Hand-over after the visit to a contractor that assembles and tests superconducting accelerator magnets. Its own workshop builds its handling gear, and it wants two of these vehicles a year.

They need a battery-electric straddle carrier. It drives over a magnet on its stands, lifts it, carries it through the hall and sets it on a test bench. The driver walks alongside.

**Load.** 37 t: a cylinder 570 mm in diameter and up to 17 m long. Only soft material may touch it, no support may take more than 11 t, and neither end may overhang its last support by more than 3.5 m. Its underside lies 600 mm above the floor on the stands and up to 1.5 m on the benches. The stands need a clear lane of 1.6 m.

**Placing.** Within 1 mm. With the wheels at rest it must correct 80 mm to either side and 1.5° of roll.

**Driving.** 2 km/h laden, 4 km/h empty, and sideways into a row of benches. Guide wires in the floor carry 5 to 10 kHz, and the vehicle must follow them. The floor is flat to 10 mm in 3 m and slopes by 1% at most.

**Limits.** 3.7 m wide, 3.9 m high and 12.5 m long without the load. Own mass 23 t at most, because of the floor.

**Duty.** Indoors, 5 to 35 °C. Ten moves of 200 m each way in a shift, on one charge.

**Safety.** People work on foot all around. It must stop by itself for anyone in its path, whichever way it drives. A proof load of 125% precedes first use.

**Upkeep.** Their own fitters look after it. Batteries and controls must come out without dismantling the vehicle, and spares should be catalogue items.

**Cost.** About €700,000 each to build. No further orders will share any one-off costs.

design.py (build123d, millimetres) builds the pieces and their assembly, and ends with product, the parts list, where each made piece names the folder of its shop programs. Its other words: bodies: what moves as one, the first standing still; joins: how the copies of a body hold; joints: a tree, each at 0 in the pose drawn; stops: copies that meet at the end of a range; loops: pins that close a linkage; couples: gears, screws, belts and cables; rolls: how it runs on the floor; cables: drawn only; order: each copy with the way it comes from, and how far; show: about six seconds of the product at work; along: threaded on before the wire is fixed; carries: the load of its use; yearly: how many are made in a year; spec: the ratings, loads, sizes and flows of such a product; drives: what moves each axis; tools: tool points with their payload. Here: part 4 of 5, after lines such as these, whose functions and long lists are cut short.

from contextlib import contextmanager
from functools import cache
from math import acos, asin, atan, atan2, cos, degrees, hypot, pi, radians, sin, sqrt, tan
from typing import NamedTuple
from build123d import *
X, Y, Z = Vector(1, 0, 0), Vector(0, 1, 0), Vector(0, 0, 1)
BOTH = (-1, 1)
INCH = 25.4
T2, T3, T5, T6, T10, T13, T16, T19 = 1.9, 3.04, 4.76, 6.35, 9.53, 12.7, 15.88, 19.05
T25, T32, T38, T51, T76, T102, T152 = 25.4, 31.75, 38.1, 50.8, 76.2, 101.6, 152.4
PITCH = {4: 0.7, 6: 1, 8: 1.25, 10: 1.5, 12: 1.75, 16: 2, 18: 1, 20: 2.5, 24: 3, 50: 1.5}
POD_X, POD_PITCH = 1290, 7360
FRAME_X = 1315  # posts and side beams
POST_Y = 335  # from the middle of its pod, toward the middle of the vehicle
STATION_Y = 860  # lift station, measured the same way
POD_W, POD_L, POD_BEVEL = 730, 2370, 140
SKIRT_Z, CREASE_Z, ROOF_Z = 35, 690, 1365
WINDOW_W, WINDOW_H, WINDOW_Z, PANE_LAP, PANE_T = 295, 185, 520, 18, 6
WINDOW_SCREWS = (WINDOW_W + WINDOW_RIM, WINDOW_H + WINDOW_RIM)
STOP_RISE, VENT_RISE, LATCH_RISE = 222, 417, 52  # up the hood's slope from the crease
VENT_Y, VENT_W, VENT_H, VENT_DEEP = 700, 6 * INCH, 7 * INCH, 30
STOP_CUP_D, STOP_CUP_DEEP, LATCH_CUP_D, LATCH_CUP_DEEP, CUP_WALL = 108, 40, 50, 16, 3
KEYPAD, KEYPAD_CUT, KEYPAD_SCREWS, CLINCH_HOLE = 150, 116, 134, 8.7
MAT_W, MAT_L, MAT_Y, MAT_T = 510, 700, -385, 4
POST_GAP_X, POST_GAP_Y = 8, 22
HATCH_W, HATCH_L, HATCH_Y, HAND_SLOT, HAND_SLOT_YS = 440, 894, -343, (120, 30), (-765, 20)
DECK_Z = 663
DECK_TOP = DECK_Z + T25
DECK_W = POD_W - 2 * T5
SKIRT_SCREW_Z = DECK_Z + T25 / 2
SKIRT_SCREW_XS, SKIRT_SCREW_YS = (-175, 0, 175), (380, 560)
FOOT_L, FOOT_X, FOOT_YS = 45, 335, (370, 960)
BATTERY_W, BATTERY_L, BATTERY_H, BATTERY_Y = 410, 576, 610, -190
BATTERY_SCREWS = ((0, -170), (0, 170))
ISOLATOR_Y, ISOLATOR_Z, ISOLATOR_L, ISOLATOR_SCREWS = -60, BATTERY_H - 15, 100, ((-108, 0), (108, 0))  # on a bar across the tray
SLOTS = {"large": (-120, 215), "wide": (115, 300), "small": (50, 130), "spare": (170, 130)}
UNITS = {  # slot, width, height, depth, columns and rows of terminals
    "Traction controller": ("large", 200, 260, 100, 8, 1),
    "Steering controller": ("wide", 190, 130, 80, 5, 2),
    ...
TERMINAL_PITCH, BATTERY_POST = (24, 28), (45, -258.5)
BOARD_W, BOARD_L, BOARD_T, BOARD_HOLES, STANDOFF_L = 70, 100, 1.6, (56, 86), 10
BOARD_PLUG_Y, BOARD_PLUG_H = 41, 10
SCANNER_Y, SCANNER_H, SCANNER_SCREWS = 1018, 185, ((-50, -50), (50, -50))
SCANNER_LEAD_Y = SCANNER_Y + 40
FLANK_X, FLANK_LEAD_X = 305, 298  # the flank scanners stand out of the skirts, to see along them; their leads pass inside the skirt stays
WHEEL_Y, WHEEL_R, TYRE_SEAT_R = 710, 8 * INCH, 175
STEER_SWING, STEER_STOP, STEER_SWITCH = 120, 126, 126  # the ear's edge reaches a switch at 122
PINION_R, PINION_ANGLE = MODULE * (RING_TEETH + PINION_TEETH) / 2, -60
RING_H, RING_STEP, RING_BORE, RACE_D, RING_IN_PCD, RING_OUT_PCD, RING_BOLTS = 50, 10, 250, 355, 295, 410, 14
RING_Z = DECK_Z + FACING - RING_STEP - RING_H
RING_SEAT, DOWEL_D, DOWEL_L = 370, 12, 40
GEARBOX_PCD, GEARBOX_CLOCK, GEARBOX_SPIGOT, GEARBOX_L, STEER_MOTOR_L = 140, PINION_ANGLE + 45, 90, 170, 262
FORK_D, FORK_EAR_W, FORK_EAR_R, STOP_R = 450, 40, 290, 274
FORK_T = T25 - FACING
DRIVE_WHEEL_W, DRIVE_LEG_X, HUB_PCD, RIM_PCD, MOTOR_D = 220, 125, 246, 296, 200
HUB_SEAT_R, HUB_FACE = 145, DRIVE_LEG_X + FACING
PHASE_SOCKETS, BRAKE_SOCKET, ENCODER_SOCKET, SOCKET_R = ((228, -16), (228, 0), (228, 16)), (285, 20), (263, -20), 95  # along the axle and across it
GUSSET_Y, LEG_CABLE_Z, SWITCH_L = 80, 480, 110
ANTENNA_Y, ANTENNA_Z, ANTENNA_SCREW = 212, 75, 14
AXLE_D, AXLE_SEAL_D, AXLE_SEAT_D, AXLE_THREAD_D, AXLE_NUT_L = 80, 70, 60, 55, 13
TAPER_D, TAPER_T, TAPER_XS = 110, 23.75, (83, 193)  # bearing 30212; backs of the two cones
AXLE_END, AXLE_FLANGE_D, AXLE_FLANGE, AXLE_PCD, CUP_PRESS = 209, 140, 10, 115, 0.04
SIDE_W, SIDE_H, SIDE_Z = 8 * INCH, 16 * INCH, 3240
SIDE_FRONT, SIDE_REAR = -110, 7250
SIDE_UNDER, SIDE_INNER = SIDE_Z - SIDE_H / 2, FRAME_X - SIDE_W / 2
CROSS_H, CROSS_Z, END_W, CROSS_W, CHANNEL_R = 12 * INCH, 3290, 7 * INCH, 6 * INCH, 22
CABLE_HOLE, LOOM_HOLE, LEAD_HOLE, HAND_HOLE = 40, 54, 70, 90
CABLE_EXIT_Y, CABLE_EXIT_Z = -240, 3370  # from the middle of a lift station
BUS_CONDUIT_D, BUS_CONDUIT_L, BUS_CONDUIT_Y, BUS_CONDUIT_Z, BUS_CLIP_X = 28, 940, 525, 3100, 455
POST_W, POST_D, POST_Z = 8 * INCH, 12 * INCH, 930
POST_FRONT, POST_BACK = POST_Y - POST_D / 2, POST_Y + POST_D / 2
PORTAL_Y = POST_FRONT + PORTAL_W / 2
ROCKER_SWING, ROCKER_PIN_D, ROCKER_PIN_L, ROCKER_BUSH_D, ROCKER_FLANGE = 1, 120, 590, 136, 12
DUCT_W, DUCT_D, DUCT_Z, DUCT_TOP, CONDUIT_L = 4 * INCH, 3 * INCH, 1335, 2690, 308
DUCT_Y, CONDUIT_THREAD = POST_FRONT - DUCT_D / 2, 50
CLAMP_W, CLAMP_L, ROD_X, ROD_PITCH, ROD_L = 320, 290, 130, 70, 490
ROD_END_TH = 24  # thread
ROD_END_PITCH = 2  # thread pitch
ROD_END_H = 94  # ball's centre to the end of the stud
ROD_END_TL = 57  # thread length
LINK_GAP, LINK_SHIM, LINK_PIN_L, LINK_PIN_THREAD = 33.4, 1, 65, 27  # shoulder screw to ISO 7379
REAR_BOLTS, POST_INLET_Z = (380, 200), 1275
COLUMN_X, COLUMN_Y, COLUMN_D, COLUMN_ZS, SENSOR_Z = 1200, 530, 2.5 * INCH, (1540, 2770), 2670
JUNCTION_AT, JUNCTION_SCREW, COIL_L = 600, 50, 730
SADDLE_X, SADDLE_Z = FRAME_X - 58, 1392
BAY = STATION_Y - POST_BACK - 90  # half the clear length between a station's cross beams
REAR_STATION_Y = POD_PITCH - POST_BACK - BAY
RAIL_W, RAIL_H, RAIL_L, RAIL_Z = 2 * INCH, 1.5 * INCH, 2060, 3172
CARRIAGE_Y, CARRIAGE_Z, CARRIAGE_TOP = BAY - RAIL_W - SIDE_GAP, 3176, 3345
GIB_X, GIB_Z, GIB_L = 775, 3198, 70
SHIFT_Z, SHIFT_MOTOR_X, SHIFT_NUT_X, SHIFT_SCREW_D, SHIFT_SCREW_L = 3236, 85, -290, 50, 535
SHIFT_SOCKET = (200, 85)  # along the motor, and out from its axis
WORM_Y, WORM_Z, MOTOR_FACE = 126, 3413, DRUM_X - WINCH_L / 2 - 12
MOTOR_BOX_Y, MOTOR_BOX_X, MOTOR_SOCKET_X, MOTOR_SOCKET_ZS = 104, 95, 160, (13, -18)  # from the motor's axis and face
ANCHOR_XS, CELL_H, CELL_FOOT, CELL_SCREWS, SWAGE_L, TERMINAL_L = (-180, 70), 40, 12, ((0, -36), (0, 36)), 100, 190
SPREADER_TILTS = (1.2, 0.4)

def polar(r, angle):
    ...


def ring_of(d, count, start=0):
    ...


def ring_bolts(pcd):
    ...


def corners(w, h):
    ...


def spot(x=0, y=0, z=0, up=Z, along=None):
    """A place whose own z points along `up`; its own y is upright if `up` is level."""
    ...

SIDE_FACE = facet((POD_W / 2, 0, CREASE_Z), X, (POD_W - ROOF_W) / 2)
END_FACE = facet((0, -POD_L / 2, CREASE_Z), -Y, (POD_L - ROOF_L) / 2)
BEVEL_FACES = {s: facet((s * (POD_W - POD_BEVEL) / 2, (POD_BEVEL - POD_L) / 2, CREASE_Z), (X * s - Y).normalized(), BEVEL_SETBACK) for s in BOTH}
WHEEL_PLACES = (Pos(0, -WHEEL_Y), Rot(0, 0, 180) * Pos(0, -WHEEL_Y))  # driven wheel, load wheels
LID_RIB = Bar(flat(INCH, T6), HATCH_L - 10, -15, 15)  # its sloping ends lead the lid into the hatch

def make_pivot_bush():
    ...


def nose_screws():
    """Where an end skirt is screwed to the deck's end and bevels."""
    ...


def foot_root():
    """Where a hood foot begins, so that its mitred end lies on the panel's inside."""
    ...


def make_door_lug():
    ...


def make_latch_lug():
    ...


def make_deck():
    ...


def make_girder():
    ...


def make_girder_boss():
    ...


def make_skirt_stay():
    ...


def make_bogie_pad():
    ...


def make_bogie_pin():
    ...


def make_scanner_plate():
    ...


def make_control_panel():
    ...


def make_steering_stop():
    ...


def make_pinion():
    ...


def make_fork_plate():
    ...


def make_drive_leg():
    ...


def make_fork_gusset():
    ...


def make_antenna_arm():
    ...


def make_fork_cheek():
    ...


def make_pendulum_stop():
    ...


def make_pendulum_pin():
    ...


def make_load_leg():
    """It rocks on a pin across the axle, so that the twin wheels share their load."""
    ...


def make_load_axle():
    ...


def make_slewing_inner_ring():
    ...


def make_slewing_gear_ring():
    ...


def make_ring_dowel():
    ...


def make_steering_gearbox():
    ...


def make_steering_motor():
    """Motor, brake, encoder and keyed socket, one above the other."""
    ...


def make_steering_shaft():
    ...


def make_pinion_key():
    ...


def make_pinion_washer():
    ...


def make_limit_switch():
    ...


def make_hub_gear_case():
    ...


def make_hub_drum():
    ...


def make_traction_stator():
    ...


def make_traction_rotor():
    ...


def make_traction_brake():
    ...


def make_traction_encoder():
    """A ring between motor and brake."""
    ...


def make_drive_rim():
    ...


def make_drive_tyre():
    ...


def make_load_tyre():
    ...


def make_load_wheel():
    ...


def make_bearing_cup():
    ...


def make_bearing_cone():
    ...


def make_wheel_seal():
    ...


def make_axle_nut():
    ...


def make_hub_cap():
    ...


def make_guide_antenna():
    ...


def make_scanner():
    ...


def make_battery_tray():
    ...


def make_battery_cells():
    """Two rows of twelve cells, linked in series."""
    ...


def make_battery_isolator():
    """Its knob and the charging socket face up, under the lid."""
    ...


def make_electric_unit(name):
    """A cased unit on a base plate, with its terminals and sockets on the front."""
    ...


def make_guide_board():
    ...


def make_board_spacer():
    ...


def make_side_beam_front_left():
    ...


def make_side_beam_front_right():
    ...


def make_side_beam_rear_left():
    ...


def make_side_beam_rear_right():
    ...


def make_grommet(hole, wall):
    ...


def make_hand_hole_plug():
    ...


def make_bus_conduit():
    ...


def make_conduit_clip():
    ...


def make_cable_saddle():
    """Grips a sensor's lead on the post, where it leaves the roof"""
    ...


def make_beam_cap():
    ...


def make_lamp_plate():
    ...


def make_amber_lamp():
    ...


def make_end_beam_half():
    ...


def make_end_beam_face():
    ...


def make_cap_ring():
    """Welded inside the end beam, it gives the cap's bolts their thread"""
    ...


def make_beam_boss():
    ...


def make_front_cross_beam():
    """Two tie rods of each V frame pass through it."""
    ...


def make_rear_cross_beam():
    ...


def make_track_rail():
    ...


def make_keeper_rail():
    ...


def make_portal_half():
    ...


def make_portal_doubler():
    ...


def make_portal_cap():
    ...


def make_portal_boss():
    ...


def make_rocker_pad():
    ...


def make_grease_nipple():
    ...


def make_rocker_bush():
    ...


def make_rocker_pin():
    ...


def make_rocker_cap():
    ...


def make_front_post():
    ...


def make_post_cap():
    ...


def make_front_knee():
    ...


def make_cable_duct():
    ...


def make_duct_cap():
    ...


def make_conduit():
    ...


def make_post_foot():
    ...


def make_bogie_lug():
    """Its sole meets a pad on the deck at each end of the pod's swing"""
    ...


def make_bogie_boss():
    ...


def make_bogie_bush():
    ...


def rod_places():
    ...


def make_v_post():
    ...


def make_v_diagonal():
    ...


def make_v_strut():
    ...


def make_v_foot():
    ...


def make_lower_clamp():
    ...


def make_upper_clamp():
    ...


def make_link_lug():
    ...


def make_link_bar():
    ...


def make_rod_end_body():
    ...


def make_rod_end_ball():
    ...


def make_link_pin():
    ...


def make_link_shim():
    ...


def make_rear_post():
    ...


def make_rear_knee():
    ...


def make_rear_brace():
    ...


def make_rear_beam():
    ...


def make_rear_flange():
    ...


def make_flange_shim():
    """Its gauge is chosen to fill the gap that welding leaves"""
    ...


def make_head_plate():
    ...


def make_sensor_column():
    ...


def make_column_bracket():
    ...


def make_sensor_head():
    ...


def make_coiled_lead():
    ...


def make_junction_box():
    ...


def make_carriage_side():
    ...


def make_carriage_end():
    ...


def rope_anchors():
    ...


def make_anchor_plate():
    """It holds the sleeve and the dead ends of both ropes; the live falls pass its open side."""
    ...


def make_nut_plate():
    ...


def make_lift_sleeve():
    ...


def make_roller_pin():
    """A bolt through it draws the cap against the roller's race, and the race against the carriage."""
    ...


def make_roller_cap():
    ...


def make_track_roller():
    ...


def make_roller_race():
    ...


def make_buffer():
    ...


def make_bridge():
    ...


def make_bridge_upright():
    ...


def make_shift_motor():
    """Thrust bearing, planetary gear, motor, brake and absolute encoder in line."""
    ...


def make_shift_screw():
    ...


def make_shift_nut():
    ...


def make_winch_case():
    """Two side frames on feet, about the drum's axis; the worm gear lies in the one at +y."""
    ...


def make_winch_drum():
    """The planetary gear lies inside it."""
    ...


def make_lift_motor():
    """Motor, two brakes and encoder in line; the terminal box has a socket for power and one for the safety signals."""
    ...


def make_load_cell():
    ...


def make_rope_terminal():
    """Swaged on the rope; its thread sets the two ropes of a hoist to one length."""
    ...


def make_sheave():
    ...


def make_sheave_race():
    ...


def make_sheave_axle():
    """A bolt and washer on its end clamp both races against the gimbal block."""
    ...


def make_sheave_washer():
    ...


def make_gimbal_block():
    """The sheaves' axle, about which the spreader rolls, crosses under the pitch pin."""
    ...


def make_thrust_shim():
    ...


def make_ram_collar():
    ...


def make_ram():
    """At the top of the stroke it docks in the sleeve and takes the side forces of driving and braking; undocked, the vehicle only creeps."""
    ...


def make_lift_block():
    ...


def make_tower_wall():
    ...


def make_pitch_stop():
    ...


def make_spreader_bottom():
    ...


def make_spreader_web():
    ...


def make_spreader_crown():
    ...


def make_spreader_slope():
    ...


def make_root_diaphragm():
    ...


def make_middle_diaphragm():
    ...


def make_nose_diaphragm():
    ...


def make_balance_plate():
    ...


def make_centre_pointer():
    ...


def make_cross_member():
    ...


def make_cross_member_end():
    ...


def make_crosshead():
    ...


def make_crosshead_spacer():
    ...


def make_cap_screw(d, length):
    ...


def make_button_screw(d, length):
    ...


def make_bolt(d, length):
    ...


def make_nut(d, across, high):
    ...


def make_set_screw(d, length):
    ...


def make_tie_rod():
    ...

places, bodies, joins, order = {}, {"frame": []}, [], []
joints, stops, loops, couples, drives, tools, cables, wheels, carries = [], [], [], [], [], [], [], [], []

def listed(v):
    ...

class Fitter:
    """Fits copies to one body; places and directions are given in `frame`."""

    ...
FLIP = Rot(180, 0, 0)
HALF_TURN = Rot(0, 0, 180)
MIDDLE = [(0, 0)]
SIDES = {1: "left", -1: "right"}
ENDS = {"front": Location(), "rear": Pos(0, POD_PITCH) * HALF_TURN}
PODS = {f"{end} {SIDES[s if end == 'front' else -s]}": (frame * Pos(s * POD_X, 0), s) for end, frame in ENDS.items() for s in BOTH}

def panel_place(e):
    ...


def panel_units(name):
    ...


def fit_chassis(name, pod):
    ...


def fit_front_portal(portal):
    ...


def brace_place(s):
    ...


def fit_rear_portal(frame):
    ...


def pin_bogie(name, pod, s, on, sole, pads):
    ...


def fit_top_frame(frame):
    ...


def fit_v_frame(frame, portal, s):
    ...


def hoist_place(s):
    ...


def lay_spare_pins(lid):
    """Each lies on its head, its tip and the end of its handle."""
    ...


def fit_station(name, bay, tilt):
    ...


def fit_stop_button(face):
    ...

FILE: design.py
def fit_hood(name, pod, s, e):
    """The outer hood (e = -1) with both middle panels, or the inner one (e = 1)."""
    end = pod if e < 0 else pod.at(HALF_TURN)
    with end.group(f"{name} {'outer' if e < 0 else 'inner'} hood", [Z * 3, Y * -1500]):
        top = pod.put("Outer roof" if e < 0 else "Inner roof", spot(0, 0, ROOF_Z - T3 * (s > 0), Z * s, X * s))
        panels = []
        for k in BOTH:
            vented = e < 0 or k == -s
            panels.append(end.put(f"{'Vent' if vented else 'Plain'} panel {SIDES[k]}", way=X * k, weld=top))
            end.step([end.add("Hood foot", spot(k * foot_root(), -y, DECK_TOP + INCH / 2, X * k, Z), weld=panels[-1]) for y in FOOT_YS], X * -k)
            if vented:
                vent = end.at((Location() if k > 0 else HALF_TURN) * SIDE_FACE.location * Pos(-k * VENT_Y, VENT_RISE, -T3) * FLIP)
                vent.put("Vent grille", Pos(0, 0, VENT_DEEP), weld=vent.put("Vent frame", weld=panels[-1]))
        end.put("Door header", way=-Y, weld=top)
        if e < 0:
            outside, inside = (pod, pod.at(HALF_TURN))[::s]
            inside.put("Middle panel", way=X, weld=top)
            face = outside.at(SIDE_FACE.location)
            panel, screws = outside.put("Keypad panel", way=X, weld=top), [(k * KEYPAD_SCREWS / 2, VENT_RISE) for k in BOTH]
            face.put("Stop cup", Pos(0, STOP_RISE), -Z, weld=panel)
            face.step([face.add("Clinch nut", Pos(x, y, -T3) * FLIP, press=panel) for x, y in screws], -Z, 20)
            fit_stop_button(face)
            face.put("Keypad", Pos(0, VENT_RISE))
            face.screws("Button screw M6x16", screws, 6)
    end.at(FLIP).screws("Cap screw M10x45", [(k * FOOT_X, y) for k in BOTH for y in FOOT_YS], -DECK_Z)


def fit_lid(name, pod, s):
    lid = pod.at(body=f"{name} lid")
    with lid.group(lid.body):
        sheet = lid.put("Battery lid", spot(0, 0, ROOF_Z + T3 * (s < 0), Z * s, X * s))
        lid.step([lid.add("Lid rib", spot(k * ((HATCH_W - T6) / 2 - 1), HATCH_Y - LID_RIB.length / 2, ROOF_Z - INCH / 2, Y, Z), weld=sheet) for k in BOTH], -Z)
        lid.put("Roof mat", Pos(0, MAT_Y, ROOF_Z + T3), glue=sheet)
    lid.at(Pos(0, HATCH_Y, ROOF_Z)).joint(f"{name} lid off", "slide", pod, Z, [0, 100], loose=True)
    return lid


def fit_shell(name, pod, s):
    for e in BOTH:
        fit_hood(name, pod, s, e)
    for which, end in (("outer", pod), ("inner", pod.at(HALF_TURN))):
        face = end.at(END_FACE.location)
        latches = [end.at(f.location * Pos(0, LATCH_RISE)) for f in BEVEL_FACES.values()]
        with end.group(f"{name} {which} door", -Y, 200):
            door = end.put("Door")
            face.put("Stop cup", Pos(0, STOP_RISE), -Z, weld=door)
            for latch in latches:
                latch.put("Latch cup", way=-Z, weld=door)
            fit_stop_button(face)
        face.screws("Button screw M10x16", [(0, LATCH_RISE)])
        for latch in latches:
            latch.screws("Button screw M10x16", MIDDLE, CUP_WALL - LATCH_CUP_DEEP)
        with end.group(f"{name} {which} skirt", -Y, 750):
            end.put("Window pane", spot(0, T5 - POD_L / 2, WINDOW_Z, Y), Y, glue=end.put("End skirt"))
            window = end.at(spot(0, -POD_L / 2, WINDOW_Z, -Y))
            window.put("Window frame")
            window.screws("Button screw M4x6", corners(*WINDOW_SCREWS), T2)
        for place in nose_screws():
            end.at(place).screws("Skirt screw M8x20", MIDDLE)
    for k in BOTH:
        side = pod.at(spot(k * DECK_W / 2, 0, 0, X * k))
        side.put("Side skirt", Pos(0, SKIRT_Z))
        side.screws("Skirt screw M8x20", [(e * y, SKIRT_SCREW_Z) for e in BOTH for y in SKIRT_SCREW_YS], T5)


def fit_vehicle():
    frame, portal = Fitter("frame"), Fitter("portal")
    pods = {name: Fitter(f"{name} pod", place) for name, (place, s) in PODS.items()}
    portal.at(Pos(0, PORTAL_Y, CROSS_Z)).joint("rocker", "hinge", frame, Y, [-ROCKER_SWING, ROCKER_SWING], holds_by="load")  # only an uneven floor moves it
    pads = {name: fit_chassis(name, pod) for name, pod in pods.items()}
    soles = {"front": fit_front_portal(portal), "rear": fit_rear_portal(frame)}
    for name, (place, s) in PODS.items():
        end = name.split()[0]
        pin_bogie(name, pods[name], s, portal if end == "front" else frame, soles[end][s], pads[name])
    fit_top_frame(frame)
    for s in BOTH:
        fit_v_frame(frame, portal, s)
    for name, y, tilt in zip(ENDS, (STATION_Y, REAR_STATION_Y), SPREADER_TILTS):
        fit_station(name, frame.at(Pos(0, y)), tilt)
    for name, (place, s) in PODS.items():
        fit_shell(name, pods[name], s)
    lids = {name: fit_lid(name, pods[name], s) for name, (place, s) in PODS.items()}
    lay_spare_pins(lids["front right"])


fit_vehicle()


# ---- Electrics
# Rails, in each pod:
#   48 V battery   gel battery 250 Ah, both poles free of the frame -> isolator with 250 A fuse and charging socket, under the lid ->
#                  main contactor; 2 x 50 mm2. Charging needs 3 m3/h of air, 85 cm2 in and out (EN 62485-3): the grilles give 200,
#                  the post's gap and the lid's slots 300
#   48 V drives    switched by the main contactor -> traction controller (100 A, 300 A peak, fuse 160 A, 2 x 50 mm2), steering
#                  controller (50 A, fuse 63 A, 2 x 10 mm2), lift controller (57 A at full load, 110 A peak) and from its 25 A fused
#                  outlet the shift controller (20 A, 2 x 2.5 mm2); these two share a fuse of 125 A and 2 x 35 mm2
#   24 V control   converter, 16 A, fed ahead of the contacts (fuse 16 A) -> safety node -> controllers, computer, radio, scanners,
#                  keypad, lamp, load cells, sensor head; through the steering controller to the guide board (0.05 A)
# Driver or input, and cable; each lead has a keyed plug at both ends, whose shell goes on after the lead is drawn in:
#   traction motor, brake, encoder     traction controller; 3 x 25 mm2 and two leads, which twist on the steering axis
#   steering motors, brakes, encoders  steering controller; one hybrid cable each, and a lead to each of four limit switches
#   lift motor, brakes, encoder        lift controller of the pod below, which limits it to 75 A lasting; hybrid cable, 3 x 16 mm2, up
#                                      the post, with a rolling loop to the carriage
#   shift motor, brake, encoder, cam   shift controller in the left pod; hybrid cable up the post and under the rail
#   guide antenna                      guide board, whose two signals go to the steering controller
#   stop buttons, scanners, radio stop two channels each to the safety node, which drops the contactor's coil: all drives lose
#                                      power and the spring brakes close; the bus between the pods carries the stop to the others.
#                                      The wheels' angle chooses the scanners' live fields; it crabs only at creep, while the driver holds the key
#   load cells, winch's cam switch     through the motor's terminal box to the safety node. It stops the hoist on overload, on a slack
#                                      rope, and when the two ropes differ, as they do once a spreader lies on its pitch stop
#   sensor head, lamp with sounder     safety node of the pod below
RED, BLACK, MOTOR, SIGNAL, BUS, SAFETY = "red rubber", "black rubber", "#2b2b2e plastic", "grey plastic", "#6b3f96 plastic", "#b4a51e plastic"
BEND = 3.5  # radius, in cable diameters
LANE_X = 256  # between the panels' edges and the hood
BUNDLE = {"lift": (-8, 0), "shift": (11, 0), "bus": (6, 13), "cross bus": (6, -13), "lamp": (-3, -16), "load cells": (-3, 16)}  # places in the conduit


class Lead:
    """A cable laid from corner to corner."""

    def __init__(self, d, finish, fitter, start):
        self.d, self.finish, self.fitter = d, finish, fitter
        self.corners = [(fitter.body, Vector(fitter.point(*start)))]

    def on(self, fitter):
        self.fitter = fitter
        return self

    def to(self, x=None, y=None, z=None):
        here = (self.fitter.frame.inverse() * Pos(self.corners[-1][1])).position
        self.corners.append((self.fitter.body, Vector(self.fitter.point(*[old if new is None else new for old, new in zip(here, (x, y, z))]))))
        return self

    def plug(self, terminal):
        self.to(x=terminal.X, z=terminal.Z).to(y=terminal.Y).end()

    def end(self, other=None):
        """Rounds the corners; `other` is the same cable, laid from its far end."""
        path = self.corners + (other.corners[::-1] if other else [])
        ways = [(b - a).normalized() for (_, a), (_, b) in zip(path, path[1:])]
        through = [(*path[0], ways[0])]
        for (body, corner), before, after in zip(path[1:], ways, ways[1:]):
            cut = BEND * self.d * tan(radians(before.get_angle(after)) / 2)
            through += [(body, corner - before * cut, before), (body, corner + after * cut, after)][cut < 0.1:]
        through.append((*path[-1], ways[-1]))
        cables.append({"d": self.d, "finish": self.finish, "through": [[body, listed(p), listed(way)] for body, p, way in through]})


def terminals(name):
    """For each unit of a pod, its terminals as rows from the top, each from -x to +x."""
    found = []
    for e, units in panel_units(name).items():
        for slot, _, _, deep, columns, rows in map(UNITS.get, units):
            centre = (panel_place(e) * Pos(*SLOTS[slot], T6 + deep)).position
            found.append([[centre + X * (TERMINAL_PITCH[0] * (c - (columns - 1) / 2)) - Z * (TERMINAL_PITCH[1] * (r - (rows - 1) / 2)) for c in range(columns)] for r in range(rows)])
    return found


def wire_pod(name, pod, s):
    (traction,), steering, contactor, (lift,), safety, (converter,), (extra,) = terminals(name)
    fork = pod.at(WHEEL_PLACES[0], f"{name} drive fork")
    board = [(panel_place(-1) * Pos(*SLOTS["spare"], T6 + STANDOFF_L + BOARD_T) * Pos(0, e * BOARD_PLUG_Y, BOARD_PLUG_H)).position for e in BOTH]
    # 48 V
    for k, (e, colour) in enumerate(zip(BOTH, (BLACK, RED))):
        post = (e * BATTERY_POST[0], BATTERY_Y + BATTERY_POST[1], DECK_TOP + BATTERY_H - 30)
        face_y, z = BATTERY_Y + ISOLATOR_Y - ISOLATOR_L / 2, DECK_TOP + ISOLATOR_Z + 38
        Lead(14, colour, pod, post).to(z=z).to(y=face_y).end()
        Lead(14, colour, pod, (e * 15, face_y, z)).to(y=face_y - 50).to(y=face_y - 150, z=1345).to(y=-690).plug(contactor[0][k])
        Lead(14, colour, pod, contactor[1][k]).to(y=-740 - 55 * k).plug(traction[7 - k])
    Lead(14, BLACK, pod, contactor[1][2]).to(y=-720).plug(steering[1][1])
    Lead(22, BLACK, pod, contactor[2][1]).to(y=-686).to(x=LANE_X, z=965).to(y=710).plug(lift[3])
    Lead(8, BLACK, pod, contactor[0][2]).to(y=-645).to(x=LANE_X).to(y=660).plug(converter[1])
    # 24 V and CAN
    Lead(8, BLACK, pod, converter[0]).to(y=645).plug(safety[2][4])
    Lead(6, BUS, pod, safety[2][3]).to(y=640).plug(extra[2])
    Lead(6, BUS, pod, safety[2][5]).to(y=660).plug(lift[0])
    Lead(6, BUS, pod, safety[1][5]).to(y=640).to(x=LANE_X).to(y=-640).plug(steering[1][4])
    Lead(6, BUS, pod, steering[1][0]).to(y=-655).plug(traction[0])
    Lead(6, SAFETY, pod, safety[1][4]).to(y=675).to(x=LANE_X, z=1190).to(y=-630).plug(contactor[2][2])
    Lead(6, SIGNAL, pod, board[1]).to(y=-660).plug(steering[1][3])
    if "left" in name:
        Lead(10, BLACK, pod, lift[1]).to(y=700).plug(extra[1])
    # Steering motors and limit switches
    motors = [(place * Pos(*polar(PINION_R, PINION_ANGLE), DECK_TOP + GEARBOX_L + STEER_MOTOR_L)).position for place in WHEEL_PLACES]
    Lead(12, MOTOR, pod, motors[0]).to(z=steering[1][2].Z).to(x=steering[1][2].X, y=-780).to(y=steering[1][2].Y).end()
    Lead(12, MOTOR, pod, motors[1]).to(z=1290).to(x=LANE_X + 16).to(y=-700).plug(steering[0][2])
    for k, e in enumerate(BOTH):
        outer, inner = [(place * Pos(*polar(STOP_R, 90 + e * STEER_SWITCH), RING_Z + 4 + SWITCH_L)).position for place in WHEEL_PLACES]
        Lead(5, SIGNAL, pod, outer).to(z=steering[0][0].Z).plug(steering[0][1 - k])
        Lead(5, SIGNAL, pod, inner).to(z=1300 + 8 * k).to(x=e * LANE_X, y=780).to(y=-640 + 10 * k).plug(steering[0][3 + k])
    # Driven wheel: down the steering axis, out through the leg
    for terminal, (x, y), lane in zip(traction[3:6], PHASE_SOCKETS, (-11, 0, 11)):
        lead = Lead(10, MOTOR, pod, terminal).to(y=lane - WHEEL_Y).to(z=1020).to(x=0, z=880).to(z=DECK_TOP)
        lead.on(fork).to(z=LEG_CABLE_Z).to(x=x).to(y=y, z=WHEEL_R + SOCKET_R).end()
    for colour, terminal, (x, y) in ((BLACK, traction[2], BRAKE_SOCKET), (SIGNAL, traction[1], ENCODER_SOCKET)):
        lead = Lead(6, colour, pod, terminal).to(y=y - WHEEL_Y).to(z=1020).to(x=0, z=880).to(z=DECK_TOP)
        lead.on(fork).to(z=LEG_CABLE_Z).to(x=215).to(x=x, z=400).to(z=WHEEL_R + SOCKET_R).end()  # they dip to pass under the scanner
    antenna = Lead(6, SIGNAL, fork, (-60, -ANTENNA_Y - T13 - 20, ANTENNA_Z + 25)).to(z=LEG_CABLE_Z).to(y=-50).to(x=-16, y=0)
    antenna.on(pod).to(z=800).to(y=-640).plug(board[0])
    # Scanners, stop buttons and keypad
    scanner = Vector(0, SCANNER_LEAD_Y, WINDOW_Z + SCANNER_H / 2)
    Lead(8, SAFETY, pod, (0, -scanner.Y, scanner.Z)).to(z=760).to(x=-LANE_X, z=965).to(y=730).plug(safety[2][0])
    Lead(8, SAFETY, pod, scanner).to(z=760).to(y=800).plug(safety[2][2])
    for e, terminal in zip(BOTH, (safety[1][0], safety[0][4])):
        flank = Lead(8, SAFETY, pod, (e * (FLANK_X + 40), 0, scanner.Z)).to(z=DECK_Z - 22).to(y=110).to(x=e * FLANK_LEAD_X, y=200)
        flank.to(y=scanner.Y).to(x=e * 9).to(z=760).to(y=838 + 7 * e).plug(terminal)  # up beside the inner end scanner's lead
    door, side = [(face.location * Pos(0, STOP_RISE + 19, -STOP_CUP_DEEP - 35)).position for face in (END_FACE, SIDE_FACE)]
    Lead(6, SAFETY, pod, door).to(z=985).to(x=-LANE_X).to(y=745).plug(safety[2][1])
    Lead(6, SAFETY, pod, (0, -door.Y, door.Z)).to(z=985).to(y=815).plug(safety[1][3])
    Lead(6, SAFETY, pod, (s * side.X, 0, side.Z)).to(z=1005).to(y=770).plug(safety[1][2])
    keypad = (SIDE_FACE.location * Pos(KEYPAD_CUT / 2 - 1, VENT_RISE, -28)).position
    Lead(6, BUS, pod, (s * keypad.X, keypad.Y, keypad.Z)).to(y=150).to(x=s * LANE_X, y=250, z=1130).to(y=758).plug(safety[1][1])


def up_the_post(name, which, d, colour, terminal, out, z):
    """From a terminal of the inner panel to the post, ready to rise into the side beam."""
    (place, s), (dx, dy), which_end = PODS[name], BUNDLE[which], name.split()[0]
    end, x = Fitter("frame", ENDS[which_end]), s * (FRAME_X - POD_X) + dx
    lead = Lead(d, colour, Fitter(f"{name} pod", place), terminal).to(y=out).to(x=LANE_X * (1 if terminal.X > 0 else -1), z=z)
    if which_end == "front":
        lead.to(y=DUCT_Y + dy).to(x=x).on(end.at(body="portal")).to(z=DUCT_Z + 100).to(z=DUCT_TOP + 100)
    else:
        lead.to(y=BATTERY_Y + BATTERY_L / 2 + 16).to(x=x, z=POST_INLET_Z - dy).on(end).to(y=POST_Y + dy)
    return lead.on(end)


def to_the_station(name, which, *start):
    """On along the side beam to the hole in its inner wall; returns the cable with the station's centre as its zero."""
    dx, dy = BUNDLE[which]
    station = Fitter("frame", Pos(0, STATION_Y if "front" in name else REAR_STATION_Y))
    return up_the_post(name, which, *start).to(z=CABLE_EXIT_Z - dy).on(station).to(y=CABLE_EXIT_Y + dx)


def wire_corner(name, pod, s):
    """The motors, load cells, lamp and sensor head above one pod; returns its halves of the bus cables."""
    _, _, _, (lift,), safety, _, (extra,) = terminals(name)
    which_end = name.split()[0]
    front, end = which_end == "front", Fitter("frame", ENDS[which_end])
    side, rail_y = 1 if "left" in name else -1, RAIL_W / 2 - BAY
    # Along the keeper rail, then back to the winch in a level loop that rolls with the carriage
    power = to_the_station(name, "lift", 22, MOTOR, lift[2], 730, 1262).to(x=side * (SIDE_INNER - 30)).to(side * 1080, rail_y - 2, 3392).to(x=side * 120)
    signal = to_the_station(name, "load cells", 5, BLACK, safety[0][0], 632, 1270).to(x=side * (SIDE_INNER - 30)).to(side * 1080, rail_y + 17, 3384).to(x=side * 170)
    hoist = power.fitter.at(hoist_place(side), f"{which_end} carriage")
    for lead, z in zip((power, signal), MOTOR_SOCKET_ZS):
        lead.on(hoist).to(y=WORM_Y - MOTOR_BOX_Y, z=WORM_Z + z).to(x=MOTOR_FACE - MOTOR_SOCKET_X).end()
    for e, (x, y) in zip(BOTH, rope_anchors()):
        lead = Lead(5, BLACK, hoist, (x - 24, y, CARRIAGE_Z + 28)).to(x=x - 50).to(z=3310)
        lead.to(x=MOTOR_FACE - MOTOR_BOX_X, y=WORM_Y - MOTOR_BOX_Y + e * 12).to(z=WORM_Z - 35).end()
    if side > 0:
        lead = to_the_station(name, "shift", 10, MOTOR, extra[0], 660, 1180).to(x=SIDE_INNER - 40).to(z=RAIL_Z - 40).to(x=1050, y=rail_y)
        lead.to(x=SHIFT_MOTOR_X + SHIFT_SOCKET[0]).to(y=-145).to(z=SHIFT_Z).to(y=-SHIFT_SOCKET[1]).end()
    lamp_y = (SIDE_FRONT if front else POD_PITCH - SIDE_REAR) + 16 - T10 - T3
    up_the_post(name, "lamp", 5, BLACK, safety[0][1], 644, 1282).to(z=SIDE_Z).to(x=s * FRAME_X, y=lamp_y).end()
    gap = (s * SADDLE_X, POST_BACK + POST_GAP_Y / 2)
    sensor = Lead(6, SAFETY, pod, safety[0][5]).to(y=650).to(x=gap[0] - s * POD_X, z=1335).to(y=gap[1]).on(end.at(body="portal" if front else "frame"))
    if not front:
        box = [(end.frame.inverse() * brace_place(-s) * spot(-POST_D / 2, 0, JUNCTION_AT, -X) * Pos(s * 70, e * 15, 35)).position for e in BOTH]
        sensor.to(z=1410).to(x=s * (FRAME_X - 40), y=POST_BACK + 110, z=1490).to(z=1750).to(x=box[0].X - s * 50, y=box[0].Y, z=box[0].Z).to(x=box[0].X).end()
        Lead(6, SAFETY, end, box[1]).to(x=box[1].X - s * 70).to(z=box[1].Z - 250).to(x=s * (COLUMN_X - 58), y=COLUMN_Y).to(z=SENSOR_Z - 80).end()
    elif s > 0:
        sensor.to(z=1420).to(x=COLUMN_X - 58, y=COLUMN_Y, z=1480).to(z=SENSOR_Z - 80 - COIL_L).end()
    along = up_the_post(name, "bus", 6, BUS, safety[0][2], 656, 1294).to(z=SIDE_UNDER + 50).to(y=3000)
    across = front and to_the_station(name, "cross bus", 6, BUS, safety[0][3], 668, 1240).to(x=side * (SIDE_INNER - 27)).to(z=BUS_CONDUIT_Z).to(x=side * 1050, y=BUS_CONDUIT_Y - STATION_Y)
    return along, across


def wire_vehicle():
    bus = {}
    for name, (place, s) in PODS.items():
        pod = Fitter(f"{name} pod", place)
        wire_pod(name, pod, s)
        bus[name] = wire_corner(name, pod, s)
    for side in SIDES.values():
        bus[f"front {side}"][0].end(bus[f"rear {side}"][0])
    bus["front left"][1].end(bus["front right"][1])


wire_vehicle()


# ---- Parts list
ORANGE, GREY, ZINC = "#de5513 paint", "dark grey paint", "zinc steel"
S355, S235, CRMO, BRONZE = "structural steel S355", "mild steel S235", "alloy steel 42CrMo4", "phosphor bronze"
pieces = {}


def made(material, finish, *names):
    for name in names:
        pieces[name] = {"folder": name.lower().replace(" ", "_"), "material": material, "finish": finish}


def bought(name, sold_as, material, finish, grams, threads=()):
    pieces[name] = {"bought": sold_as, "material": material, "finish": finish, "grams": grams, **({"threads": list(threads)} if threads else {})}


def threaded(d, z0, z1, points=MIDDLE, male=False, pitch=None):
    return [{"male": male, "d": d, "pitch": pitch or PITCH[d], "from": [x, y, z0], "to": [x, y, z1]} for x, y in points]


made(S235, ORANGE, "Vent panel left", "Vent panel right", "Plain panel left", "Plain panel right", "Middle panel", "Keypad panel", "Door header", "Door",
     "End skirt", "Side skirt", "Window frame", "Vent frame", "Stop cup", "Latch cup", "Hood foot", "Lamp plate", "Cable duct", "Duct cap",
     "V foot", "Block cover", "Sleeve strap", "Block guard", "Lid rib", "Balance plate")
made(S355, ORANGE, "Side beam front left", "Side beam front right", "Side beam rear left", "Side beam rear right", "Beam cap", "End beam half", "End beam face",
     "Cap ring", "Beam boss", "Front cross beam", "Rear cross beam", "Keeper rail", "Rocker pad",
     "Portal half", "Portal doubler", "Portal cap", "Portal boss", "Rocker cap", "Front post", "Post cap", "Front knee",
     "Post foot", "Bogie lug", "Bogie boss", "V post", "V diagonal", "V strut", "Lower clamp", "Upper clamp", "Link lug", "Link bar", "Rear post", "Rear knee",
     "Rear brace", "Rear beam", "Rear flange", "Head plate", "Column bracket", "Carriage side", "Carriage end", "Anchor plate", "Nut plate", "Lift sleeve",
     "Bridge", "Bridge upright", "Lift block", "Tower cheek", "Tower wall", "Pitch stop", "Spreader bottom", "Spreader web", "Spreader crown", "Spreader slope",
     "Root diaphragm", "Middle diaphragm", "Nose diaphragm", "Cross member", "Cross member end", "Crosshead", "Crosshead spacer", "Eye", "Hanger strap",
     "Hanger rib", "Hook plate", "Hook spacer", "Pin handle", "Outer roof", "Inner roof", "Battery lid")
made(S355, GREY, "Deck", "Girder", "Girder boss", "Bogie pad", "Skirt stay", "Scanner plate", "Door lug", "Latch lug", "Steering stop", "Fork plate", "Drive leg", "Fork gusset",
     "Antenna arm", "Load leg", "Fork cheek", "Pendulum stop", "Trunnion sleeve", "Centre pointer")
made(S355, "grey paint", "Gimbal block", "Ram collar", "Ram")
made(S235, ZINC, "Pinion washer", "Shaft washer", "Sheave washer", "Flange shim", "Control panel")
made(CRMO, ZINC, "Bogie pin", "Rocker pin", "Pendulum pin", "Pitch pin")
made(CRMO, "steel", "Cross shaft")
made(CRMO, ORANGE, "Hook pin", "Track rail")
made(CRMO, "blackened steel", "Pinion", "Load axle", "Roller pin", "Roller cap", "Sheave axle")
made("steel C45", "chrome", "Sensor column")
made("stainless steel 304", "stainless steel", "Vent grille")
made(BRONZE, "bronze", "Rocker bush", "Bogie bush")
made("acrylic", "#17181a plastic", "Window pane")  # the black grade that passes the scanner's infrared
made("rubber NBR", "black rubber", "Roof mat")
made("FR4", "green plastic", "Guide board")

SLEWING = "sealed four-point slewing bearing 250 x 480, 94 induction-hardened teeth, module 5, 600 kN static"
bought("Slewing inner ring", SLEWING, CRMO, "steel", 20000, threaded(16, RING_STEP, RING_STEP + RING_H, ring_bolts(RING_IN_PCD)))
bought("Slewing gear ring", SLEWING, CRMO, "steel", 27500, threaded(16, 0, RING_H, ring_bolts(RING_OUT_PCD)))
STEERING = "steering gear motor 48 V 1 kW 2100 rpm, planetary gearbox 160:1, 24 V spring brake, absolute encoder"
bought("Steering gearbox", STEERING, "steel", GREY, 11000)
bought("Steering motor", STEERING, "steel", "black paint", 8000)
bought("Steering shaft", STEERING, "steel", "steel", 4200, threaded(10, 1, 31))
bought("Pinion key", "parallel key DIN 6885 A 14 x 9 x 50", "steel C45", "steel", 46)
bought("Limit switch", "inductive limit switch M18 x 1, 24 V, 8 mm", "brass", "nickel", 90, threaded(18, 0, 95, male=True))
bought("Switch nut", "lock nut M18 x 1", "brass", "nickel", 6, threaded(18, 0, 4))
# Four brakes give 55 kN at the floor: they hold the laden vehicle on nearly 10 %, and stop it from its 2 km/h in 0.17 m
HUB = "hub drive: planetary gearbox 56:1 for 3000 N m, induction motor 48 V 4 kW 3000 rpm, 24 V spring brake 50 N m, encoder"
bought("Hub gear case", HUB, "ductile iron", GREY, 26000, threaded(16, HUB_FACE - 22, HUB_FACE, ring_of(HUB_PCD, 6)))
bought("Hub drum", HUB, "ductile iron", GREY, 36000, threaded(12, -10, 10, ring_of(RIM_PCD, 6)))
bought("Traction stator", HUB, "steel", "aluminium", 26000)
bought("Traction rotor", HUB, "steel", "steel", 13000)
bought("Traction brake", HUB, "steel", "black paint", 7500)
bought("Traction encoder", HUB, "aluminium", "black plastic", 600)
DRIVE_WHEEL = "polyurethane drive wheel 406 x 220 on a steel rim, 8 t"
bought("Drive rim", DRIVE_WHEEL, "steel", GREY, 26000)
bought("Drive tyre", DRIVE_WHEEL, "polyurethane", "#8a5a22 plastic", 9000)
LOAD_WHEEL = "polyurethane wheel 406 x 160 on an iron centre, 5.9 t"
bought("Load wheel", LOAD_WHEEL, "ductile iron", GREY, 53000)
bought("Load tyre", LOAD_WHEEL, "polyurethane", "#8a5a22 plastic", 6400)
WHEEL_BEARING = "tapered wheel bearing ISO 355 3EB, 60 x 110 x 23.75, 114 kN static"
bought("Bearing cup", WHEEL_BEARING, "bearing steel 100Cr6", "ground steel", 290)
bought("Bearing cone", WHEEL_BEARING, "bearing steel 100Cr6", "ground steel", 590)
bought("Wheel seal", "radial shaft seal 70 x 110 x 12, NBR", "rubber NBR", "black rubber", 95)
bought("Axle nut", "shaft nut KMK 11, M55 x 2, with locking insert", "steel", "steel", 190, threaded(AXLE_THREAD_D, 0, AXLE_NUT_L, pitch=2))
bought("Hub cap", "drive-in hub cap 110", "steel", ZINC, 220)
bought("Guide antenna", "guide-wire antenna, two coils, 5 to 10 kHz", "PA6", "black plastic", 500)
bought("Scanner", "safety laser scanner 24 V 17 W, protective field 5.5 m, two channels", "aluminium", "yellow paint", 4500, threaded(8, 0, 16, SCANNER_SCREWS))
BATTERY = "sealed gel lead-acid traction battery 48 V 250 Ah, 24 cells PzV in a steel tray"
bought("Battery tray", BATTERY, "steel", GREY, 80000, threaded(12, 0, 19, BATTERY_SCREWS) + threaded(6, ISOLATOR_Z - 10, ISOLATOR_Z, [(x, ISOLATOR_Y + y) for x, y in ISOLATOR_SCREWS]))
bought("Battery cells", BATTERY, "PP", "#55504c plastic", 345000)
bought("Traction controller", "AC traction controller 48 V 350 A, CAN, brake output", "aluminium", "black plastic", 4200)
bought("Lift controller", "servo controller 48 V 180 A, CAN, brake output, safe torque off, 25 A fused outlet", "aluminium", "black plastic", 3800)
bought("Steering controller", "twin steering controller 48 V 2 x 70 A, CAN, brake outputs", "aluminium", "black plastic", 1600)
bought("Shift controller", "servo controller 48 V 50 A, CAN, brake output", "aluminium", "black plastic", 800)
bought("Safety node", "safety controller 24 V 10 W, 20 inputs, CAN", "PC", "yellow plastic", 900)
bought("Main contactor", "gas-tight twin main contactor 48 V 400 A with four branch fuses", "PA6", "grey plastic", 1500)
bought("Battery isolator", "sealed two-pole battery isolator 48 V 400 A with 250 A fuse and charging socket", "PA6", "red plastic", 1100)
bought("Converter", "DC converter 48 V to 24 V 400 W", "aluminium", "aluminium", 1000)
bought("Vehicle computer", "vehicle computer 24 V 25 W, 4 x CAN", "aluminium", "aluminium", 1200)
bought("Radio receiver", "radio control receiver 24 V 5 W with two-channel stop", "PC", "grey plastic", 700)
bought("Board spacer", "nylon spacer sleeve 8 x 4.3 x 10", "PA6", "white plastic", 0.4)
STOP = "low mushroom emergency stop for a 22 mm hole, latching, two NC contacts"
bought("Stop button", STOP, "PA6", "red plastic", 28, threaded(22, -13, -0.5, male=True, pitch=1.5))
bought("Stop contacts", STOP, "PA6", "grey plastic", 32, threaded(22, -12, 0, pitch=1.5))
bought("Stop legend", "yellow ground disc 72 for a 22 mm button", "PC", "yellow plastic", 4)
bought("Keypad", "operator keypad 24 V, four keys, CAN", "ABS", "black plastic", 450)
bought("Amber lamp", "amber flashing lamp with sounder 24 V 5 W, M20 stud", "PC", "#e08a00 plastic", 180, threaded(20, -16, 0, male=True, pitch=1.5))
bought("Lamp nut", "lock nut M20 x 1.5", "brass", "nickel", 6, threaded(20, 0, 4, pitch=1.5))
bought("Conduit", "corrugated conduit 62 with M50 x 1.5 fitting", "PA6", "#7d9fae plastic", 200, threaded(CONDUIT_THREAD, -T10, 0, male=True))
bought("Bus conduit", "corrugated conduit 28", "PA6", "#9aa3a8 plastic", 130)
bought("Conduit clip", "bonded clip for a 28 conduit", "PA6", "grey plastic", 20)
bought("Hand hole plug", "rubber blanking grommet for a 90 hole in a 16 wall", "rubber EPDM", "black rubber", 50)
ROD_END = "rod end M24 x 2, male, right-hand, bore 25, 68 kN"
bought("Rod end", ROD_END, "steel", ZINC, 480, [{"male": True, "d": ROD_END_TH, "pitch": ROD_END_PITCH, "from": [0, 0, -ROD_END_H], "to": [0, 0, ROD_END_TL - ROD_END_H]}])
bought("Rod end ball", ROD_END, "bearing steel 100Cr6", "ground steel", 170)
bought("Link pin", "shoulder screw ISO 7379 25 x 65, M20", "steel", "blackened steel", 430, threaded(20, -LINK_PIN_L - LINK_PIN_THREAD, -LINK_PIN_L, male=True))
bought("Link shim", "shim ring DIN 988 25 x 35 x 1", "steel", "steel", 4)
SENSOR = "load position sensor head 24 V 6 W for a 63.5 column, with lead"
bought("Sensor head", SENSOR, "aluminium", "#3a3a34 paint", 7000, [{"male": False, "d": 12, "pitch": 1.75, "from": [COLUMN_D / 2, 0, 0], "to": [45, 0, 0]}])
bought("Coiled lead", SENSOR, "TPU", "#b4a51e plastic", 500)
bought("Junction box", "junction box IP65, 116 x 76 x 60, with M12 cable glands", "aluminium", "grey paint", 450)
ROLLER = "yoke track roller 50 x 130 x 40, 150 kN static"
bought("Track roller", ROLLER, "bearing steel 100Cr6", "ground steel", 2900)
bought("Roller race", ROLLER, "bearing steel 100Cr6", "ground steel", 950)
bought("Buffer", "rubber buffer 50 x 50, M10 stud", "rubber NR", "black rubber", 160, threaded(10, -T19, 0, male=True))
SHIFTER = "lead screw drive Tr 50 x 8, 20 kN: brake motor 48 V 0.75 kW 3000 rpm, planetary gearbox 50:1, absolute encoder, cam limit switch, bronze nut"
bought("Shift motor", SHIFTER, "steel", "black paint", 17000)
bought("Shift screw", SHIFTER, "steel C45", "steel", 8500, threaded(SHIFT_SCREW_D, -SHIFT_SCREW_L, -40, male=True, pitch=8))
bought("Shift nut", SHIFTER, BRONZE, "bronze", 2100, threaded(SHIFT_SCREW_D, -54, 16, pitch=8))
WINCH = "two-rope hoist winch 8 kN m: worm and planetary gearbox 1250:1, servo motor 48 V 3 kW 3000 rpm, two 24 V spring brakes 16 N m, absolute encoder, cam limit switch"
bought("Winch case", WINCH, "ductile iron", ORANGE, 48000)
bought("Winch drum", WINCH, "steel", "steel", 62000)
bought("Lift motor", WINCH, "steel", GREY, 24000)
SHEAVE = "rope sheave 240 for a 12 rope, on a sealed roller bearing 50, 150 kN static"
bought("Sheave", SHEAVE, "steel C45", "steel", 7000)
bought("Sheave race", SHEAVE, "bearing steel 100Cr6", "ground steel", 650)
bought("Rope terminal", "swaged stud terminal M20 on a 12 wire rope, 140 kN breaking load", "steel", ZINC, 450, threaded(20, SWAGE_L, TERMINAL_L, male=True))
bought("Load cell", "flanged load cell 50 kN, M20, 24 V, 4 to 20 mA", "stainless steel", "stainless steel", 700, threaded(20, 0, CELL_H))
bought("Pivot bush", "flanged bush 50 x 60 x 60 of graphite-plugged bronze, 100 MPa", "bronze", "bronze", 480)  # it bears 19 MPa
bought("Thrust shim", "shim ring DIN 988 60 x 75 x 1.2", "steel", "steel", 15)
SLING = "flat webbing sling of HMPE, 120 wide, 10 t, with thimbles, polyurethane eye pads and a rubber wear pad"
bought("Band", SLING, "webbing", "#d4561a plastic", 1300)
bought("Band lining", SLING, "rubber NBR", "black rubber", 500)
bought("Band thimble", SLING, "steel", ZINC, 1150)
bought("Eye pad", SLING, "polyurethane", "#d4561a plastic", 200)
pieces["Tie rod"] = {"bought": f"ROD M24x{ROD_L}", "finish": ORANGE}  # class 8.8, tightened to 120 N m
for size in ("M20", "M24"):
    pieces[f"Nut {size}"] = {"bought": f"ISO4032 {size}"}
pieces["Lock nut M20"] = {"bought": "ISO4035 M20"}
pieces["Lock nut M24"] = {"bought": f"ISO4035 M24x{ROD_END_PITCH}"}
pieces["Ring dowel"] = {"bought": f"ISO2338 {DOWEL_D}x{DOWEL_L}"}
pieces["Clinch nut"] = {"bought": "CLINCH M6"}
bought("Gib screw", f"thrust screw M20 x {GIB_L} with a brass pad", "steel", "blackened steel", 150, threaded(20, 3 - GIB_L, 0, male=True))
for use, hole, wall, grams in (("Cable", LOOM_HOLE, 16, 16), ("Deck", CABLE_HOLE, 25, 16), ("Fork", LEAD_HOLE, 25, 28), ("Leg", LEAD_HOLE, 38, 38)):
    bought(f"{use} grommet", f"rubber grommet for a {hole} hole in a {wall} wall", "rubber EPDM", "black rubber", grams)
bought("Cable saddle", "bonded cable clamp for a 6 mm lead", "PA6", "black plastic", 3)
bought("Grease nipple", "cone grease nipple DIN 71412 M6", "steel", ZINC, 3, threaded(6, -5.5, 0, male=True))
bought("Linch pin", "linch pin 6 with spring clip", "spring steel", ZINC, 20)
for hand in ("Pin chain", "Pin chain mirrored"):
    bought(hand, "retaining chain DIN 5685 3 x 19 with end rings", "steel", ZINC, 70)
STANDARDS = {"Cap screw": "ISO4762", "Button screw": "ISO7380", "Skirt screw": "ISO7380", "Bolt": "ISO4017", "Set screw": "ISO4026"}
for screw_name in places:
    kind, _, size = screw_name.rpartition(" ")
    if kind in STANDARDS:
        pieces[screw_name] = {"bought": f"{STANDARDS[kind]} {size}", "finish": ORANGE if kind == "Skirt screw" else ZINC}
pieces["Upper clamp"]["threads"] = threaded(24, 0, T25, rod_places())
pieces["Load axle"]["threads"] = [t for s in BOTH for t in threaded(AXLE_THREAD_D, s * AXLE_END, s * (TAPER_XS[1] - 1), male=True, pitch=2)]


def copies(name, piece):
    return [place * piece for place in places[name]]

if __name__ == "__main__":
    assembly = Compound(children=[
        *copies("Deck", make_deck()),  # Deck
        *copies("Bogie pad", make_bogie_pad()),  # Bogie pad
        *copies("Skirt stay", make_skirt_stay()),  # Skirt stay
        *copies("Girder", make_girder()),  # Girder
        *copies("Girder boss", make_girder_boss()),  # Girder boss
        *copies("Scanner plate", make_scanner_plate()),  # Scanner plate
        *copies("Door lug", make_door_lug()),  # Door lug
        *copies("Latch lug", make_latch_lug()),  # Latch lug
        *copies("Steering stop", make_steering_stop()),  # Steering stop
        *copies("Deck grommet", make_grommet(CABLE_HOLE, T25)),  # Deck grommet
        *copies("Scanner", make_scanner()),  # Scanner
        *copies("Button screw M8x20", make_button_screw(8, 20)),  # Button screw M8x20
        *copies("Limit switch", make_limit_switch()),  # Limit switch
        *copies("Switch nut", make_nut(18, 24, 4)),  # Switch nut
        *copies("Slewing gear ring", make_slewing_gear_ring()),  # Slewing gear ring
        *copies("Slewing inner ring", make_slewing_inner_ring()),  # Slewing inner ring
        *copies("Ring dowel", make_ring_dowel()),  # Ring dowel
        *copies("Cap screw M16x60", make_cap_screw(16, 60)),  # Cap screw M16x60
        *copies("Steering motor", make_steering_motor()),  # Steering motor
        *copies("Steering shaft", make_steering_shaft()),  # Steering shaft
        *copies("Steering gearbox", make_steering_gearbox()),  # Steering gearbox
        *copies("Pinion key", make_pinion_key()),  # Pinion key
        *copies("Cap screw M10x35", make_cap_screw(10, 35)),  # Cap screw M10x35
        *copies("Pinion", make_pinion()),  # Pinion
        *copies("Pinion washer", make_pinion_washer()),  # Pinion washer
        *copies("Cap screw M10x20", make_cap_screw(10, 20)),  # Cap screw M10x20
        *copies("Fork plate", make_fork_plate()),  # Fork plate
        *copies("Drive leg", make_drive_leg()),  # Drive leg
        *copies("Fork gusset", make_fork_gusset()),  # Fork gusset
        *copies("Antenna arm", make_antenna_arm()),  # Antenna arm
        *copies("Fork grommet", make_grommet(LEAD_HOLE, FORK_T)),  # Fork grommet
        *copies("Leg grommet", make_grommet(LEAD_HOLE, T38)),  # Leg grommet
        *copies("Hub gear case", make_hub_gear_case()),  # Hub gear case
        *copies("Traction stator", make_traction_stator()),  # Traction stator
        *copies("Hub drum", make_hub_drum()),  # Hub drum
        *copies("Traction rotor", make_traction_rotor()),  # Traction rotor
        *copies("Traction brake", make_traction_brake()),  # Traction brake
        *copies("Traction encoder", make_traction_encoder()),  # Traction encoder
        *copies("Drive tyre", make_drive_tyre()),  # Drive tyre
        *copies("Drive rim", make_drive_rim()),  # Drive rim
        *copies("Cap screw M12x40", make_cap_screw(12, 40)),  # Cap screw M12x40
        *copies("Guide antenna", make_guide_antenna()),  # Guide antenna
        *copies("Cap screw M6x16", make_cap_screw(6, 16)),  # Cap screw M6x16
        *copies("Load leg", make_load_leg()),  # Load leg
        *copies("Fork cheek", make_fork_cheek()),  # Fork cheek
        *copies("Pendulum stop", make_pendulum_stop()),  # Pendulum stop
        *copies("Pivot bush", make_pivot_bush()),  # Pivot bush
        *copies("Pendulum pin", make_pendulum_pin()),  # Pendulum pin
        *copies("Load axle", make_load_axle()),  # Load axle
        *copies("Bolt M12x25", make_bolt(12, 25)),  # Bolt M12x25
        *copies("Load wheel", make_load_wheel()),  # Load wheel
        *copies("Load tyre", make_load_tyre()),  # Load tyre
        *copies("Bearing cup", make_bearing_cup()),  # Bearing cup
        *copies("Bearing cone", make_bearing_cone()),  # Bearing cone
        *copies("Wheel seal", make_wheel_seal()),  # Wheel seal
        *copies("Axle nut", make_axle_nut()),  # Axle nut
        *copies("Hub cap", make_hub_cap()),  # Hub cap
        *copies("Battery tray", make_battery_tray()),  # Battery tray
        *copies("Battery cells", make_battery_cells()),  # Battery cells
        *copies("Battery isolator", make_battery_isolator()),  # Battery isolator
        *copies("Control panel", make_control_panel()),  # Control panel
        *copies("Traction controller", make_electric_unit("Traction controller")),  # Traction controller
        *copies("Cap screw M6x12", make_cap_screw(6, 12)),  # Cap screw M6x12
        *copies("Steering controller", make_electric_unit("Steering controller")),  # Steering controller
        *copies("Main contactor", make_electric_unit("Main contactor")),  # Main contactor
        *copies("Board spacer", make_board_spacer()),  # Board spacer
        *copies("Guide board", make_guide_board()),  # Guide board
        *copies("Cap screw M4x16", make_cap_screw(4, 16)),  # Cap screw M4x16
        *copies("Lift controller", make_electric_unit("Lift controller")),  # Lift controller
        *copies("Safety node", make_electric_unit("Safety node")),  # Safety node
        *copies("Converter", make_electric_unit("Converter")),  # Converter
        *copies("Vehicle computer", make_electric_unit("Vehicle computer")),  # Vehicle computer
        *copies("Shift controller", make_electric_unit("Shift controller")),  # Shift controller
        *copies("Radio receiver", make_electric_unit("Radio receiver")),  # Radio receiver
        *copies("Portal half", make_portal_half()),  # Portal half
        *copies("Portal doubler", make_portal_doubler()),  # Portal doubler
        *copies("Portal boss", make_portal_boss()),  # Portal boss
        *copies("Portal cap", make_portal_cap()),  # Portal cap
        *copies("Front knee", make_front_knee()),  # Front knee
        *copies("Rocker pad", make_rocker_pad()),  # Rocker pad
        *copies("Front post", make_front_post()),  # Front post
        *copies("Post cap", make_post_cap()),  # Post cap
        *copies("Post foot", make_post_foot()),  # Post foot
        *copies("Bogie lug", make_bogie_lug()),  # Bogie lug
        *copies("Bogie boss", make_bogie_boss()),  # Bogie boss
        *copies("Cable duct", make_cable_duct()),  # Cable duct
        *copies("Duct cap", make_duct_cap()),  # Duct cap
        *copies("Link lug", make_link_lug()),  # Link lug
        *copies("Column bracket", make_column_bracket()),  # Column bracket
        *copies("Bogie bush", make_bogie_bush()),  # Bogie bush
        *copies("Grease nipple", make_grease_nipple()),  # Grease nipple
        *copies("Rocker bush", make_rocker_bush()),  # Rocker bush
        *copies("Conduit", make_conduit()),  # Conduit
        *copies("Cable saddle", make_cable_saddle()),  # Cable saddle
        *copies("Sensor column", make_sensor_column()),  # Sensor column
        *copies("Coiled lead", make_coiled_lead()),  # Coiled lead
        *copies("Sensor head", make_sensor_head()),  # Sensor head
        *copies("Set screw M12x20", make_set_screw(12, 20)),  # Set screw M12x20
        *copies("Bolt M16x40", make_bolt(16, 40)),  # Bolt M16x40
        *copies("Rear beam", make_rear_beam()),  # Rear beam
        *copies("Track rail", make_track_rail()),  # Track rail
        *copies("Keeper rail", make_keeper_rail()),  # Keeper rail
        *copies("Rear flange", make_rear_flange()),  # Rear flange
        *copies("Rear knee", make_rear_knee()),  # Rear knee
        *copies("Rear post", make_rear_post()),  # Rear post
        *copies("Rear brace", make_rear_brace()),  # Rear brace
        *copies("Head plate", make_head_plate()),  # Head plate
        *copies("Cable grommet", make_grommet(LOOM_HOLE, T16)),  # Cable grommet
        *copies("Junction box", make_junction_box()),  # Junction box
        *copies("Bogie pin", make_bogie_pin()),  # Bogie pin
        *copies("Side beam front right", make_side_beam_front_right()),  # Side beam front right
        *copies("Side beam rear right", make_side_beam_rear_right()),  # Side beam rear right
        *copies("End beam face", make_end_beam_face()),  # End beam face
        *copies("Cap ring", make_cap_ring()),  # Cap ring
        *copies("End beam half", make_end_beam_half()),  # End beam half
        *copies("Beam boss", make_beam_boss()),  # Beam boss
        *copies("Front cross beam", make_front_cross_beam()),  # Front cross beam
        *copies("Rear cross beam", make_rear_cross_beam()),  # Rear cross beam
        *copies("Side beam front left", make_side_beam_front_left()),  # Side beam front left
        *copies("Side beam rear left", make_side_beam_rear_left()),  # Side beam rear left
        *copies("Beam cap", make_beam_cap()),  # Beam cap
        *copies("Hand hole plug", make_hand_hole_plug()),  # Hand hole plug
        *copies("Bus conduit", make_bus_conduit()),  # Bus conduit
        *copies("Conduit clip", make_conduit_clip()),  # Conduit clip
        *copies("Bolt M16x45", make_bolt(16, 45)),  # Bolt M16x45
        *copies("Flange shim", make_flange_shim()),  # Flange shim
        *copies("Rocker pin", make_rocker_pin()),  # Rocker pin
        *copies("Rocker cap", make_rocker_cap()),  # Rocker cap
        *copies("Bolt M12x90", make_bolt(12, 90)),  # Bolt M12x90
        *copies("Bolt M12x35", make_bolt(12, 35)),  # Bolt M12x35
        *copies("Set screw M10x12", make_set_screw(10, 12)),  # Set screw M10x12
        *copies("Lamp plate", make_lamp_plate()),  # Lamp plate
        *copies("Amber lamp", make_amber_lamp()),  # Amber lamp
        *copies("Lamp nut", make_nut(20, 26, 4)),  # Lamp nut
        *copies("Button screw M6x12", make_button_screw(6, 12)),  # Button screw M6x12
        *copies("V foot", make_v_foot()),  # V foot
        *copies("V post", make_v_post()),  # V post
        *copies("V strut", make_v_strut()),  # V strut
        *copies("V diagonal", make_v_diagonal()),  # V diagonal
        *copies("Lower clamp", make_lower_clamp()),  # Lower clamp
        *copies("Upper clamp", make_upper_clamp()),  # Upper clamp
        *copies("Tie rod", make_tie_rod()),  # Tie rod
        *copies("Nut M24", make_nut(24, 36, 21.5)),  # Nut M24
        *copies("Link bar", make_link_bar()),  # Link bar
        *copies("Lock nut M24", make_nut(24, 36, 12)),  # Lock nut M24
        *copies("Rod end", make_rod_end_body()),  # Rod end
        *copies("Rod end ball", make_rod_end_ball()),  # Rod end ball
        *copies("Link shim", make_link_shim()),  # Link shim
        *copies("Link pin", make_link_pin()),  # Link pin
        *copies("Nut M20", make_nut(20, 30, 18)),  # Nut M20
        *copies("Track roller", make_track_roller()),  # Track roller
        *copies("Roller race", make_roller_race()),  # Roller race
        *copies("Carriage side", make_carriage_side()),  # Carriage side
        *copies("Nut plate", make_nut_plate()),  # Nut plate
        *copies("Anchor plate", make_anchor_plate()),  # Anchor plate
        *copies("Lift sleeve", make_lift_sleeve()),  # Lift sleeve
        *copies("Carriage end", make_carriage_end()),  # Carriage end
        *copies("Buffer", make_buffer()),  # Buffer
        *copies("Load cell", make_load_cell()),  # Load cell
        *copies("Cap screw M8x25", make_cap_screw(8, 25)),  # Cap screw M8x25
        *copies("Rope terminal", make_rope_terminal()),  # Rope terminal
        *copies("Roller pin", make_roller_pin()),  # Roller pin
        *copies("Roller cap", make_roller_cap()),  # Roller cap
        *copies("Bolt M12x110", make_bolt(12, 110)),  # Bolt M12x110
        *copies("Gib screw", make_set_screw(20, GIB_L)),  # Gib screw
        *copies("Lock nut M20", make_nut(20, 30, 10)),  # Lock nut M20
        *copies("Bridge", make_bridge()),  # Bridge
        *copies("Bridge upright", make_bridge_upright()),  # Bridge upright
        *copies("Shift motor", make_shift_motor()),  # Shift motor
        *copies("Shift screw", make_shift_screw()),  # Shift screw
        *copies("Shift nut", make_shift_nut()),  # Shift nut
        *copies("Lift motor", make_lift_motor()),  # Lift motor
        *copies("Winch drum", make_winch_drum()),  # Winch drum
        *copies("Winch case", make_winch_case()),  # Winch case
        *copies("Cap screw M16x45", make_cap_screw(16, 45)),  # Cap screw M16x45
        *copies("Ram", make_ram()),  # Ram
        *copies("Ram collar", make_ram_collar()),  # Ram collar
        *copies("Gimbal block", make_gimbal_block()),  # Gimbal block
        *copies("Thrust shim", make_thrust_shim()),  # Thrust shim
        *copies("Sheave", make_sheave()),  # Sheave
        *copies("Sheave race", make_sheave_race()),  # Sheave race
        *copies("Sheave axle", make_sheave_axle()),  # Sheave axle
        *copies("Sheave washer", make_sheave_washer()),  # Sheave washer
        *copies("Spreader bottom", make_spreader_bottom()),  # Spreader bottom
        *copies("Root diaphragm", make_root_diaphragm()),  # Root diaphragm
        *copies("Middle diaphragm", make_middle_diaphragm()),  # Middle diaphragm
        *copies("Nose diaphragm", make_nose_diaphragm()),  # Nose diaphragm
        *copies("Spreader web", make_spreader_web()),  # Spreader web
        *copies("Spreader crown", make_spreader_crown()),  # Spreader crown
        *copies("Spreader slope", make_spreader_slope()),  # Spreader slope
        *copies("Crosshead", make_crosshead()),  # Crosshead
        *copies("Crosshead spacer", make_crosshead_spacer()),  # Crosshead spacer
        *copies("Centre pointer", make_centre_pointer()),  # Centre pointer
        *copies("Balance plate", make_balance_plate()),  # Balance plate
        *copies("Cross member", make_cross_member()),  # Cross member
        *copies("Cross member end", make_cross_member_end()),  # Cross member end
        *copies("Lift block", make_lift_block()),  # Lift block
        *copies("Tower wall", make_tower_wall()),  # Tower wall
        *copies("Pitch stop", make_pitch_stop()),  # Pitch stop
